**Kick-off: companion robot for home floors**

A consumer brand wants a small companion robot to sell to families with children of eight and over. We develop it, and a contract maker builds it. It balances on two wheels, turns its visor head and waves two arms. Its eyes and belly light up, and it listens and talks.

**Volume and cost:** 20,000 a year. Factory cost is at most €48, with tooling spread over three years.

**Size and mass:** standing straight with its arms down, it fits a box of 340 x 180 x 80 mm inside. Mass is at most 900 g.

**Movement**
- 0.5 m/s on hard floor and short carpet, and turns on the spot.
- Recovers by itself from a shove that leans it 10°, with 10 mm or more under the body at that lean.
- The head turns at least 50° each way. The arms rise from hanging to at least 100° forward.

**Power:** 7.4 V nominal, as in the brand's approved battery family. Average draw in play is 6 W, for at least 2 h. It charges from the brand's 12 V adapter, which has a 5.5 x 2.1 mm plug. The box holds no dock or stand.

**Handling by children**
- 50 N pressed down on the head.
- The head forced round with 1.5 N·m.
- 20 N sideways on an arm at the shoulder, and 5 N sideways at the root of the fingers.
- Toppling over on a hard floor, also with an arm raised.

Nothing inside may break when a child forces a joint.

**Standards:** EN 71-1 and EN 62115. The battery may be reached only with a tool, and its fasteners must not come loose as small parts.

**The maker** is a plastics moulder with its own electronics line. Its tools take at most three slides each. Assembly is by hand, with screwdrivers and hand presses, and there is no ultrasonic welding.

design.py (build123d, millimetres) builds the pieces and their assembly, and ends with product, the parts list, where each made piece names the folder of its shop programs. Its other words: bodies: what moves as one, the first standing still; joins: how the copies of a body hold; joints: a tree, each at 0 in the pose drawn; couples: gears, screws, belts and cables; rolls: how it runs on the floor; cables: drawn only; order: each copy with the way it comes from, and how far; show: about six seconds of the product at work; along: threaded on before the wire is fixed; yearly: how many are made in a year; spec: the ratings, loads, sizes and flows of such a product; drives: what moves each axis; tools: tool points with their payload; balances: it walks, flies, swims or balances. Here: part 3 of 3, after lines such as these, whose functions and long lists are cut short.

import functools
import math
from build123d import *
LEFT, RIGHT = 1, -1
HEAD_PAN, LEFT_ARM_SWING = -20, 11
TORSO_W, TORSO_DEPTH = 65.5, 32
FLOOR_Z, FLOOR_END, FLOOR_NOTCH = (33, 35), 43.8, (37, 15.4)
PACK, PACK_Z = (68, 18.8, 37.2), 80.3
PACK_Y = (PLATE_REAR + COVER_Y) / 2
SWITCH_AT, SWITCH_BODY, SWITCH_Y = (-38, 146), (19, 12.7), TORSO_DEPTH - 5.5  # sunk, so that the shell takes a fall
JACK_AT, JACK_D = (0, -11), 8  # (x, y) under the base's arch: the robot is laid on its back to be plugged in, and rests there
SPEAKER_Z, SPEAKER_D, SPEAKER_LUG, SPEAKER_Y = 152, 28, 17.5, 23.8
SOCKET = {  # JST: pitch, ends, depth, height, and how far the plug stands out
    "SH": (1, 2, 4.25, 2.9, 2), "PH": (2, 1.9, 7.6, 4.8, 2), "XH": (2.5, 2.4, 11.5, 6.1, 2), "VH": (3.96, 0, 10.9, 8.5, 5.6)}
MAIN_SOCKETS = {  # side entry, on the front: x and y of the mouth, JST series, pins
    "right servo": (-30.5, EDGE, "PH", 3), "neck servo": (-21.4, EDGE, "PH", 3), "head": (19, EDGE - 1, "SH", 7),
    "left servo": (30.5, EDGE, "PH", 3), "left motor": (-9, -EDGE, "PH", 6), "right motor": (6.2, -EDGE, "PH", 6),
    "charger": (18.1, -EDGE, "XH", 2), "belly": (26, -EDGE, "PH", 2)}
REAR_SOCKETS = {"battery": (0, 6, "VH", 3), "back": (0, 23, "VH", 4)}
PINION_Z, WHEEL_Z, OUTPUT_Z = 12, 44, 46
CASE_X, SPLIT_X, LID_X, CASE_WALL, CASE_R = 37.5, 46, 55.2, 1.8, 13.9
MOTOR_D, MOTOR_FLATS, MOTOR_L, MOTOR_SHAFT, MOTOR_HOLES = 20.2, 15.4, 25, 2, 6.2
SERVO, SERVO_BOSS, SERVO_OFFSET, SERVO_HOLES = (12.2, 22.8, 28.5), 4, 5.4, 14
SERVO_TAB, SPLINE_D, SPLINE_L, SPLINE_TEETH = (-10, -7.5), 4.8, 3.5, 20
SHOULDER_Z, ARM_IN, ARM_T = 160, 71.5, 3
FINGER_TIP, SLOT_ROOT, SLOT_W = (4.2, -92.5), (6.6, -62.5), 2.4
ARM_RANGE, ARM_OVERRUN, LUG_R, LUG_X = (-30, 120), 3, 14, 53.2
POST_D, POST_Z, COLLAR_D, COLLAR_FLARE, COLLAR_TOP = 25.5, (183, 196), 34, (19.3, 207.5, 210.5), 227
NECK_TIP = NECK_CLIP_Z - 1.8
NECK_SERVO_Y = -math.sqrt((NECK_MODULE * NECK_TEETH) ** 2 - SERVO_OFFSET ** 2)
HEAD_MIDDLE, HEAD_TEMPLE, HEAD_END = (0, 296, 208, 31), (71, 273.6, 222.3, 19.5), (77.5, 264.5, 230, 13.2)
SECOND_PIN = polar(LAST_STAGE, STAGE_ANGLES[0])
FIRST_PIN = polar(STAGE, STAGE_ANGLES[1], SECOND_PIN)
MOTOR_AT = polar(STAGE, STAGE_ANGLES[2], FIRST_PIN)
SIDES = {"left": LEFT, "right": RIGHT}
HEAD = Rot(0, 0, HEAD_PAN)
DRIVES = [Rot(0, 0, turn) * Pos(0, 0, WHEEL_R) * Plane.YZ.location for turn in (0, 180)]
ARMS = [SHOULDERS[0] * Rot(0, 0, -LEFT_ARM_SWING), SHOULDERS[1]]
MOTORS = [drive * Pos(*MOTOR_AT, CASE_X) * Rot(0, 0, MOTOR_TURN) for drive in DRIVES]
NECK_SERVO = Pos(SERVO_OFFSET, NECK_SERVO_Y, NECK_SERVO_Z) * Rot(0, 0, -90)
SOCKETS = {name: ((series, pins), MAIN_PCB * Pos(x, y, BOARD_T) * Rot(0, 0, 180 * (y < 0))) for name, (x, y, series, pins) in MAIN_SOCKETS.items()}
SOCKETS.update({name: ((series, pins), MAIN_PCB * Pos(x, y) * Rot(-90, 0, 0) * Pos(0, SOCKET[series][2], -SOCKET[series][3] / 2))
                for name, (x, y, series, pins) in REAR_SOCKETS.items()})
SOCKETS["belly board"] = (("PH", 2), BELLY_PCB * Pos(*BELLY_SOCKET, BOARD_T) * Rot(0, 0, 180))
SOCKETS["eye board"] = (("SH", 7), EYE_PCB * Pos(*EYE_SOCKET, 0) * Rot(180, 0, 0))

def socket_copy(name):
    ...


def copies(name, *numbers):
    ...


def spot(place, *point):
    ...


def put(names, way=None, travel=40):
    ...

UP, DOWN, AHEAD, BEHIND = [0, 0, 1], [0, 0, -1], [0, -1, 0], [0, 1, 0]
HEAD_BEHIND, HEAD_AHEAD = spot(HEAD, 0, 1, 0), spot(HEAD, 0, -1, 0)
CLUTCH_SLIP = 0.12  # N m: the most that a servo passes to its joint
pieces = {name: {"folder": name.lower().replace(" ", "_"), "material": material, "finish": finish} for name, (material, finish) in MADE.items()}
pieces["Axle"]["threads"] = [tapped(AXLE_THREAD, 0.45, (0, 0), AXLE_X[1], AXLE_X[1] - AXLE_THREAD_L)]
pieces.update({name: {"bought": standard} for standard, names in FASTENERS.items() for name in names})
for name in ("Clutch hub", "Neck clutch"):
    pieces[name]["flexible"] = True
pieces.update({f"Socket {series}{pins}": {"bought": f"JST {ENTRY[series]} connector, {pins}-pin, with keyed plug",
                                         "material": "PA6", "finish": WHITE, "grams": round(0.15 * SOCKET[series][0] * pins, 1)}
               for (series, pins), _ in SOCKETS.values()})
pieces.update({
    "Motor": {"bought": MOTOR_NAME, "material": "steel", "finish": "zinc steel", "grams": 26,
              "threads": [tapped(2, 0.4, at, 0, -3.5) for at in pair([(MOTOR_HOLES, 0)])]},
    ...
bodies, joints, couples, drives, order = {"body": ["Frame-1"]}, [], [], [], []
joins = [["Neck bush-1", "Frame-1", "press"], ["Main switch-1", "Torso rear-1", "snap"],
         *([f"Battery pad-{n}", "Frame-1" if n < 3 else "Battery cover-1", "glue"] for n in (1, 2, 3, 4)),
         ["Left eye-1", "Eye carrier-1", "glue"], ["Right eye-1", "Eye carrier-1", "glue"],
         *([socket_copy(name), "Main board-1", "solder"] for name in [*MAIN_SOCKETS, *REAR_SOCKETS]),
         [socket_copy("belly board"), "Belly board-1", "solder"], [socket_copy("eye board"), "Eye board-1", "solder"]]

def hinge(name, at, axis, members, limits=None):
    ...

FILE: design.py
for n, (side, way) in enumerate(SIDES.items(), 1):
    own, two, drive = (lambda *names: [f"{name}-{n}" for name in names]), (2 * n - 1, 2 * n), DRIVES[n - 1]
    out, inward, swing = [way, 0, 0], [-way, 0, 0], LEFT_ARM_SWING if way == LEFT else 0
    first, second = copies("Cluster gear", *two)
    hinge(f"{side} wheel", spot(drive, 0, 0, LID_X), [1, 0, 0],
          own("Axle", "Output gear", "Axle clip", "Inner bearing race", "Outer bearing race", "Wheel hub", "Tyre", "Hub cap", "Wheel screw"))
    hinge(f"{side} second gear", spot(drive, *SECOND_PIN, SPLIT_X), [1, 0, 0], [second])
    hinge(f"{side} first gear", spot(drive, *FIRST_PIN, SPLIT_X), [1, 0, 0], [first])
    hinge(f"{side} rotor", spot(drive, *MOTOR_AT, CASE_X), [1, 0, 0], own("Motor rotor", "Motor pinion"))
    hinge(f"{side} arm", [way * TORSO_W, 0, SHOULDER_Z], [-1, 0, 0],
          own("Servo output", "Horn screw", "Clutch hub", "Arm pivot", "Arm", "Arm screw"), [end - swing for end in ARM_RANGE])
    couples += [{"follows": f"{side} second gear", "drive": f"{side} wheel", "ratio": -OUTPUT_Z / PINION_Z, "between": [second, *own("Output gear")]},
                {"follows": f"{side} first gear", "drive": f"{side} second gear", "ratio": -WHEEL_Z / PINION_Z, "between": [first, second]},
                {"follows": f"{side} rotor", "drive": f"{side} first gear", "ratio": -WHEEL_Z / PINION_Z, "between": [*own("Motor pinion"), first]}]
    # 8 mN m x 51.5 x 0.73 gives 0.3 N m at stall; 12500 rpm gives 243 rpm, or 0.8 m/s
    drives += [{"joint": f"{side} wheel", "by": own("Motor", "Motor rotor"), "rated": 0.07, "peak": 0.3, "speed": 1450, "brake": False},
               {"joint": f"{side} arm", "by": own("Servo", "Servo output"), "rated": 0.06, "peak": CLUTCH_SLIP, "speed": 180, "brake": False}]
    joins += [[*own(a, b), "press"] for a, b in (("Motor pinion", "Motor rotor"), ("Output gear", "Axle"), ("Wheel hub", "Axle"),
                                                 ("Inner bearing", "Gear case"), ("Outer bearing", "Gear lid"))]
    joins += [[*own("Tyre", "Wheel hub"), "overmould"], [*own("Hub cap", "Wheel hub"), "snap"],
              *([pin, *own("Gear case"), "press"] for pin in copies("Gear pin", *two))]
    order += [
        {"group": f"{side} axle", "steps": [put(own("Axle")), put(own("Output gear"), inward)]},
        {"group": f"{side} lid", "steps": [put(own("Gear lid")), put(own("Outer bearing", "Outer bearing race"), out)]},
        {"group": f"{side} drive", "steps": [
            put(own("Gear case")), put(own("Inner bearing", "Inner bearing race"), inward), put(copies("Gear pin", *two), out),
            put(own("Motor", "Motor rotor"), inward), put(copies("Motor screw", *two), out), put(own("Motor pinion"), out),
            put(first, out), put(second, out), put(f"@{side} axle", out, 50), put(own("Axle clip"), UP, 8),
            put(f"@{side} lid", out), put(copies("Case screw", *range(4 * n - 3, 4 * n + 1)), out)]},
        {"group": f"{side} arm", "steps": [put(own("Arm")), put(own("Arm pivot"), inward), put(own("Arm screw"), inward)]},
        {"group": f"{side} wheel", "steps": [put(own("Wheel hub")), {"put": own("Tyre"), "in_place": "poured"}]}]

hinge("neck", [0, 0, POST_Z[0]], UP,
      ["Neck post-1", "Neck gear-1", "Neck clutch-1", "Neck clip-1", "Neck collar-1", "Head front-1", "Head rear-1", "Visor-1", "Left eye-1", "Right eye-1",
       "Eye carrier-1", "Eye board-1", socket_copy("eye board"), *copies("Collar screw", 1, 2), *copies("Head screw", 1, 2, 3, 4),
       *copies("Crown screw", 1, 2), *copies("Side insert", 1, 2), *copies("Carrier screw", 1, 2, 3), *copies("Eye board screw", 1, 2)],
      [-60 - HEAD_PAN, 60 - HEAD_PAN])
hinge("neck servo", spot(NECK_SERVO, 0, 0, 0), UP, ["Servo output-3", "Neck pinion-1", "Horn screw-3"])
couples.append({"follows": "neck servo", "drive": "neck", "ratio": -1, "between": ["Neck pinion-1", "Neck gear-1"]})
drives.append({"joint": "neck", "by": ["Servo-3", "Servo output-3"], "rated": 0.06, "peak": CLUTCH_SLIP, "speed": 120, "brake": False})


def shoulder_steps(n, out):
    return [put([f"Servo-{n}", f"Servo output-{n}"], out), put(copies("Servo screw", 2 * n - 1, 2 * n), out), put(f"Clutch hub-{n}", out),
            put(f"Horn screw-{n}", out)]


def with_sockets(board, *sides):
    return {"group": board.lower(), "steps": [put(f"{board}-1"), *(put([socket_copy(name) for name in names], way, 15) for names, way in sides)]}


order += [
    with_sockets("Main board", (MAIN_SOCKETS, AHEAD), (REAR_SOCKETS, BEHIND)),
    with_sockets("Belly board", (["belly board"], AHEAD)), with_sockets("Eye board", (["eye board"], HEAD_BEHIND)),
    {"group": "neck drive", "steps": [put("Neck clutch-1"), put("Neck gear-1", UP)]},
    {"group": "chassis", "steps": [
        put("Frame-1"), put("@left drive", AHEAD, 60), put("@right drive", AHEAD, 60), put(copies("Drive screw", 1, 2, 3, 4), AHEAD),
        put("@main board", AHEAD), put(copies("Board screw", 1, 2, 3, 4), AHEAD),
        put(["Servo-3", "Servo output-3"], AHEAD), put(copies("Servo screw", 5, 6), UP),
        {"put": ["Neck pinion-1"], "path": [[0, 0, SPLINE_L], [0, -30, 0]]}, put("Horn screw-3", UP),
        *shoulder_steps(1, [1, 0, 0]), *shoulder_steps(2, [-1, 0, 0]), put("@left arm", [1, 0, 0]), put("@right arm", [-1, 0, 0]),
        put("Recess liner-1", UP), put("Neck bush-1", UP), put("@neck drive", BEHIND), put("Neck post-1", UP, 70), put("Neck clip-1", BEHIND),
        put("Neck collar-1", UP), put(copies("Collar screw", 1, 2), UP, 50), put(copies("Battery pad", 1, 2), BEHIND)]},
    {"group": "belly", "steps": [
        put("Belt front-1"), put("Belly ring-1", BEHIND), put("Belly lens-1", BEHIND), put("Belly cap-1", BEHIND),
        put("Belly reflector-1", BEHIND), put("@belly board", BEHIND), put(copies("Belly screw", 1, 2), BEHIND)]},
    {"group": "back", "steps": [
        put("Torso rear-1"), put("Speaker-1", AHEAD), put(copies("Speaker screw", 1, 2), AHEAD), put("Main switch-1", BEHIND)]},
    {"group": "inlet", "steps": [put("Base front-1"), put("Charging socket-1", DOWN), put("Socket nut-1", UP, 20)]},
    {"group": "eyes", "steps": [put("Eye carrier-1"), put(["Left eye-1", "Right eye-1"], HEAD_AHEAD)]},
    {"group": "face", "steps": [
        put("Head front-1"), put("Visor-1", HEAD_BEHIND), put("@eyes", HEAD_BEHIND),
        put(copies("Carrier screw", 1, 2, 3), HEAD_BEHIND), put("@eye board", HEAD_BEHIND), put(copies("Eye board screw", 1, 2), HEAD_BEHIND),
        put(copies("Side insert", 1, 2), HEAD_BEHIND)]},
    {"group": "cover", "steps": [put("Battery cover-1"), put(copies("Battery pad", 3, 4), AHEAD)]},
    put("Torso front-1"), put("@belly", BEHIND), put("@inlet", BEHIND), put("@chassis", BEHIND, 70),
    put("Base rear-1", BEHIND, 60), put(copies("Shell screw", 7, 8) + copies("Foot screw", 1, 2), BEHIND, 60),
    put("Belt rear-1", BEHIND, 60), put(copies("Shell screw", 5, 6), BEHIND, 60),
    put("@back", BEHIND, 60), put(copies("Shell screw", 1, 2, 3, 4, 9, 10), BEHIND, 60),
    put("@face", HEAD_AHEAD, 60), put("Head rear-1", HEAD_BEHIND, 60),
    put(copies("Head screw", 1, 2, 3, 4) + copies("Crown screw", 1, 2), HEAD_BEHIND),
    *(step for n, (side, way) in enumerate(SIDES.items(), 1) for step in (
        put(f"@{side} wheel", [way, 0, 0]), put(f"Wheel screw-{n}", [way, 0, 0]), put(f"Hub cap-{n}", [way, 0, 0]))),
    put("Battery-1", BEHIND), put("@cover", BEHIND), put(copies("Cover screw", 1, 2), BEHIND)]

# Supply rails
#   7.4 V, 4.3 A for moments with every drive stalled: battery -> "battery" socket -> resettable fuse, which holds 2.6 A and opens at 5 A
#     -> "back" socket -> main switch, which is the stop and cuts every drive. Both sockets are JST VH, 10 A, with AWG 20 wire
#   12 V, 0.9 A from a mains adapter: charging socket -> "charger" socket -> 1.1 A fuse, Schottky diode and 16 V clamp -> TP5100 charger,
#     ahead of the switch. It gives 1 A, ends at 8.4 V, and stops by the battery's thermistor under 0 and over 45 C, also when switched off.
#     The controller senses the adapter ahead of the diode, and does not start the wheels while it is in
#   5 V, 3 A: TPS54302 converter from the switched 7.4 V, for servos, lamps and amplifier
#   3.3 V, 0.5 A: AMS1117 from 5 V, for the ESP32 controller, the MPU-6050 tilt sensor and the encoders
# Loads
#   Wheel motors: a DRV8251A bridge each, 4.1 A peak, which chops at 1.4 A in a stall or a reversal; the controller cuts a motor whose
#     encoder stands still for half a second. The same six-core ribbon brings each encoder to two counter inputs
#   Three servos, 0.65 A at stall: 5 V and a pulse output each, by three-core ribbons
#   Head, by seven cores through the neck post: 5 V, ground, a MOSFET each for the eye lamps and the infrared lamp, an input for the
#     infrared receiver, which sees obstacles and hands, and clock and data of the microphone
#   Belly lamps: 5 V and a MOSFET, by two wires. Speaker: PAM8302 amplifier, by two wires of the "back" plug
# Running time: in play the motors take 2.4 W, the servos, moving a quarter of the time, 1.2, lamps 1.3, controller and sound 0.9: 5.8 W, or
#   2.5 h on nine tenths of 16.3 Wh. With every drive, lamp and the speaker at work without a pause it takes 14 W, and runs 1 h
RED_WIRE, BLACK_WIRE = "red rubber", "black rubber"
SERVO_LEAD = ("#5a3820 rubber", RED_WIRE, "#d8772a rubber")
MOTOR_LEAD = (RED_WIRE, "blue rubber", "yellow rubber", "green rubber", BLACK_WIRE, "white rubber")
HEAD_LEAD = (*MOTOR_LEAD, "#d8772a rubber")


def plug(name):
    """Where each core of a lead enters its plug, and its heading there."""
    (series, pins), place = SOCKETS[name]
    pitch, _, _, high, plug_out = SOCKET[series]
    heading = [b - a for a, b in zip(spot(place, 0, 1, 0), spot(place, 0, 0, 0))]
    return sorted((spot(place, (k - (pins - 1) / 2) * pitch, plug_out, high / 2), heading) for k in range(pins))


def lead(d, finishes, way, socket, first_pin=0):
    """Cores side by side along a way of (body, point, heading, direction in which they spread), into a socket of the main board."""
    ends, middle = plug(socket)[first_pin:], (len(finishes) - 1) / 2
    return [{"d": d, "finish": finish, "through": [
        *([body, [round(p + s * (k - middle) * (d + 0.3), 2) for p, s in zip(point, spread)], heading] for body, point, heading, spread in way),
        ["body", *ends[k]]]} for k, finish in enumerate(finishes)]


def mouth_of(name):
    (series, _), place = SOCKETS[name]
    return spot(place, 0, SOCKET[series][4], SOCKET[series][3] / 2)


ACROSS, BACK_ACROSS, TWIN = [1, 0, 0], [-1, 0, 0], (RED_WIRE, BLACK_WIRE)
HEAD_ACROSS, ENCODER_PLUG = spot(HEAD, 1, 0, 0), (-7.2, 0, -MOTOR_L - 5.5)


def service_loop(start, heading, way):
    """About 150 of lead hang behind the frame, so that the torso's back can lie beside the robot while it is plugged in."""
    return [("body", start, heading, ACROSS), ("body", [way * 41, 17, 124], DOWN, ACROSS), ("body", [way * 33, 17, 108], [-way, 0, 0], [0, 0, -way]),
            ("body", [way * 25, 16, 124], UP, BACK_ACROSS), ("body", [way * 17, 15, 152], [-way, 0, 0], [0, 0, way]),
            ("body", [way * 8, 19, 139], [-way * 0.2, 0.4, -1], ACROSS), ("body", [way * 5, 23, 130], [-way * 0.1, 0, -1], ACROSS)]


cables = [
    # 80 long, so that the pack is plugged in before it goes into its pocket; the slack lies round the plug, in the bay
    *lead(1.6, (RED_WIRE, "white rubber", BLACK_WIRE), [
        ("body", [19, PACK_Y - 2, PACK_Z + PACK[2] / 2], UP, BEHIND), ("body", [8, 10, 111], [-1, -0.3, 0], [-0.3, 1, 0]),
        ("body", [-9, 8.5, 111], BACK_ACROSS, BEHIND), ("body", [-19, 16.5, 108], [0, 1, -0.3], [0.5, 0, 0.85]),
        ("body", [-10.5, 25, 106], [1, 0, -0.1], [0, 0.4, 0.9])], "battery"),
    *lead(1.6, (RED_WIRE, RED_WIRE), service_loop([SWITCH_AT[0], SWITCH_Y - 14, SWITCH_AT[1] - 2.4], DOWN, RIGHT), "back"),
    *lead(1.2, TWIN, service_loop([9, SPEAKER_Y, SPEAKER_Z - 7], [1, -0.6, 0], LEFT), "back", 2),
    # 100 long, so that it is plugged in before the chassis is laid into the front shells
    *lead(1.2, TWIN, [("body", [JACK_AT[0] - 3.1, JACK_AT[1], FLOOR_Z[0] + 11], BACK_ACROSS, BEHIND),
                      ("body", [-24, -10, 41], BACK_ACROSS, BEHIND), ("body", [-32, -12, 49], UP, BEHIND),
                      ("body", [-22, -17, 58], ACROSS, BEHIND), ("body", [8, -17, 60], ACROSS, BEHIND),
                      ("body", [17, -11, 61], [0.3, 1, 0.2], ACROSS)], "charger"),
    *lead(0.6, HEAD_LEAD, [
        ("neck", mouth_of("eye board"), DOWN, HEAD_ACROSS),
        ("neck", spot(HEAD, 5, 6, 228), DOWN, HEAD_ACROSS), ("neck", [0, 0, 204], DOWN, HEAD_ACROSS), ("neck", [0, 0, 190], DOWN, HEAD_ACROSS),
        ("body", [0, 0, NECK_TIP], DOWN, ACROSS), ("body", [2, -4.5, 134], [0.3, -1, 0], ACROSS), ("body", [9, -8.6, 137], [1, 0, 0.6], [0, 1, 0]),
        ("body", [16, -8, 140], [1, 0.6, 0], [0.5, 0.8, 0])], "head"),
    *lead(1, TWIN, [("body", mouth_of("belly board"), DOWN, ACROSS),
                    ("body", [22, -23, 69], BACK_ACROSS, DOWN), ("body", [-2, -19, 68], BEHIND, DOWN),
                    ("body", [12, -15, 65], [1, 0.1, -0.2], DOWN), ("body", [22, -12, 61], [1, 0.5, 0], DOWN)], "belly"),
    *lead(0.9, SERVO_LEAD, [("body", [-11.4, NECK_SERVO_Y, 141], BACK_ACROSS, AHEAD),
                            ("body", [-20, -13, 141], [-0.4, 1, 0], ACROSS)], "neck servo"),
    *(cable for side, way in SIDES.items() for cable in lead(0.9, SERVO_LEAD, [
        ("body", [way * 21, -SERVO[0] / 2, 158], AHEAD, ACROSS), ("body", [way * 25, -13, 150], [way * 0.3, 0, -1], ACROSS)], f"{side} servo")),
    *lead(0.8, MOTOR_LEAD, [("body", spot(MOTORS[0], *ENCODER_PLUG), BACK_ACROSS, [0, 0.64, 0.77])], "left motor"),
    *lead(0.8, MOTOR_LEAD, [("body", spot(MOTORS[1], *ENCODER_PLUG), ACROSS, [0, 0.64, -0.77]),
                            ("body", [3, 2, 54.5], [0.3, -1, 0.2], ACROSS)], "right motor")]

product = {
    "name": "Wheeled companion robot with visor head",
    "yearly": 20000,
    "pieces": pieces,
    "bodies": bodies,
    "joins": joins,
    "joints": joints,
    "couples": couples,
    "drives": drives,
    "balances": True,
    "rolls": {"along": AHEAD, "wheels": [["left wheel", "Tyre-1"], ["right wheel", "Tyre-2"]]},
    "tools": [{"on": f"Arm-{n}", "at": spot(place, 0, FINGER_TIP[1], ARM_IN + ARM_T / 2), "payload_kg": 0} for n, place in enumerate(ARMS, 1)],
    "cables": cables,
    "order": order,
    "show": [{"light": True, "move": {"roll": 150, "neck": -HEAD_PAN, "left arm": -LEFT_ARM_SWING}, "seconds": 1.5},
             {"move": {"neck": 65, "left arm": 100}, "seconds": 1},
             {"move": {"neck": -35, "left arm": 20, "right arm": 115}, "seconds": 1.2},
             {"move": {"right arm": 70}, "seconds": 0.4}, {"move": {"right arm": 115}, "seconds": 0.4},
             {"move": {"roll": 0, "neck": 0, "left arm": 0, "right arm": 0}, "seconds": 1.5}],
    "spec": {"grams": 900, "volts": 7.4, "watts": 6, "run_hours": 2,
             # A hand leans on the head, turns it against its stop, and pushes an arm sideways, at the shoulder and at the fingers
             "loads": [{"on": "Head front-1", "newtons": 50, "way": DOWN, "at": [0, 0, HEAD_MIDDLE[1]]},
                       {"joint": "neck", "newton_metres": 1.5},
                       {"on": "Arm-2", "newtons": 20, "way": ACROSS, "at": [-ARM_IN - ARM_T, 0, SHOULDER_Z]},
                       {"on": "Arm-2", "newtons": 5, "way": BACK_ACROSS, "at": [-ARM_IN, 0, SHOULDER_Z + SLOT_ROOT[1]]}]},
}
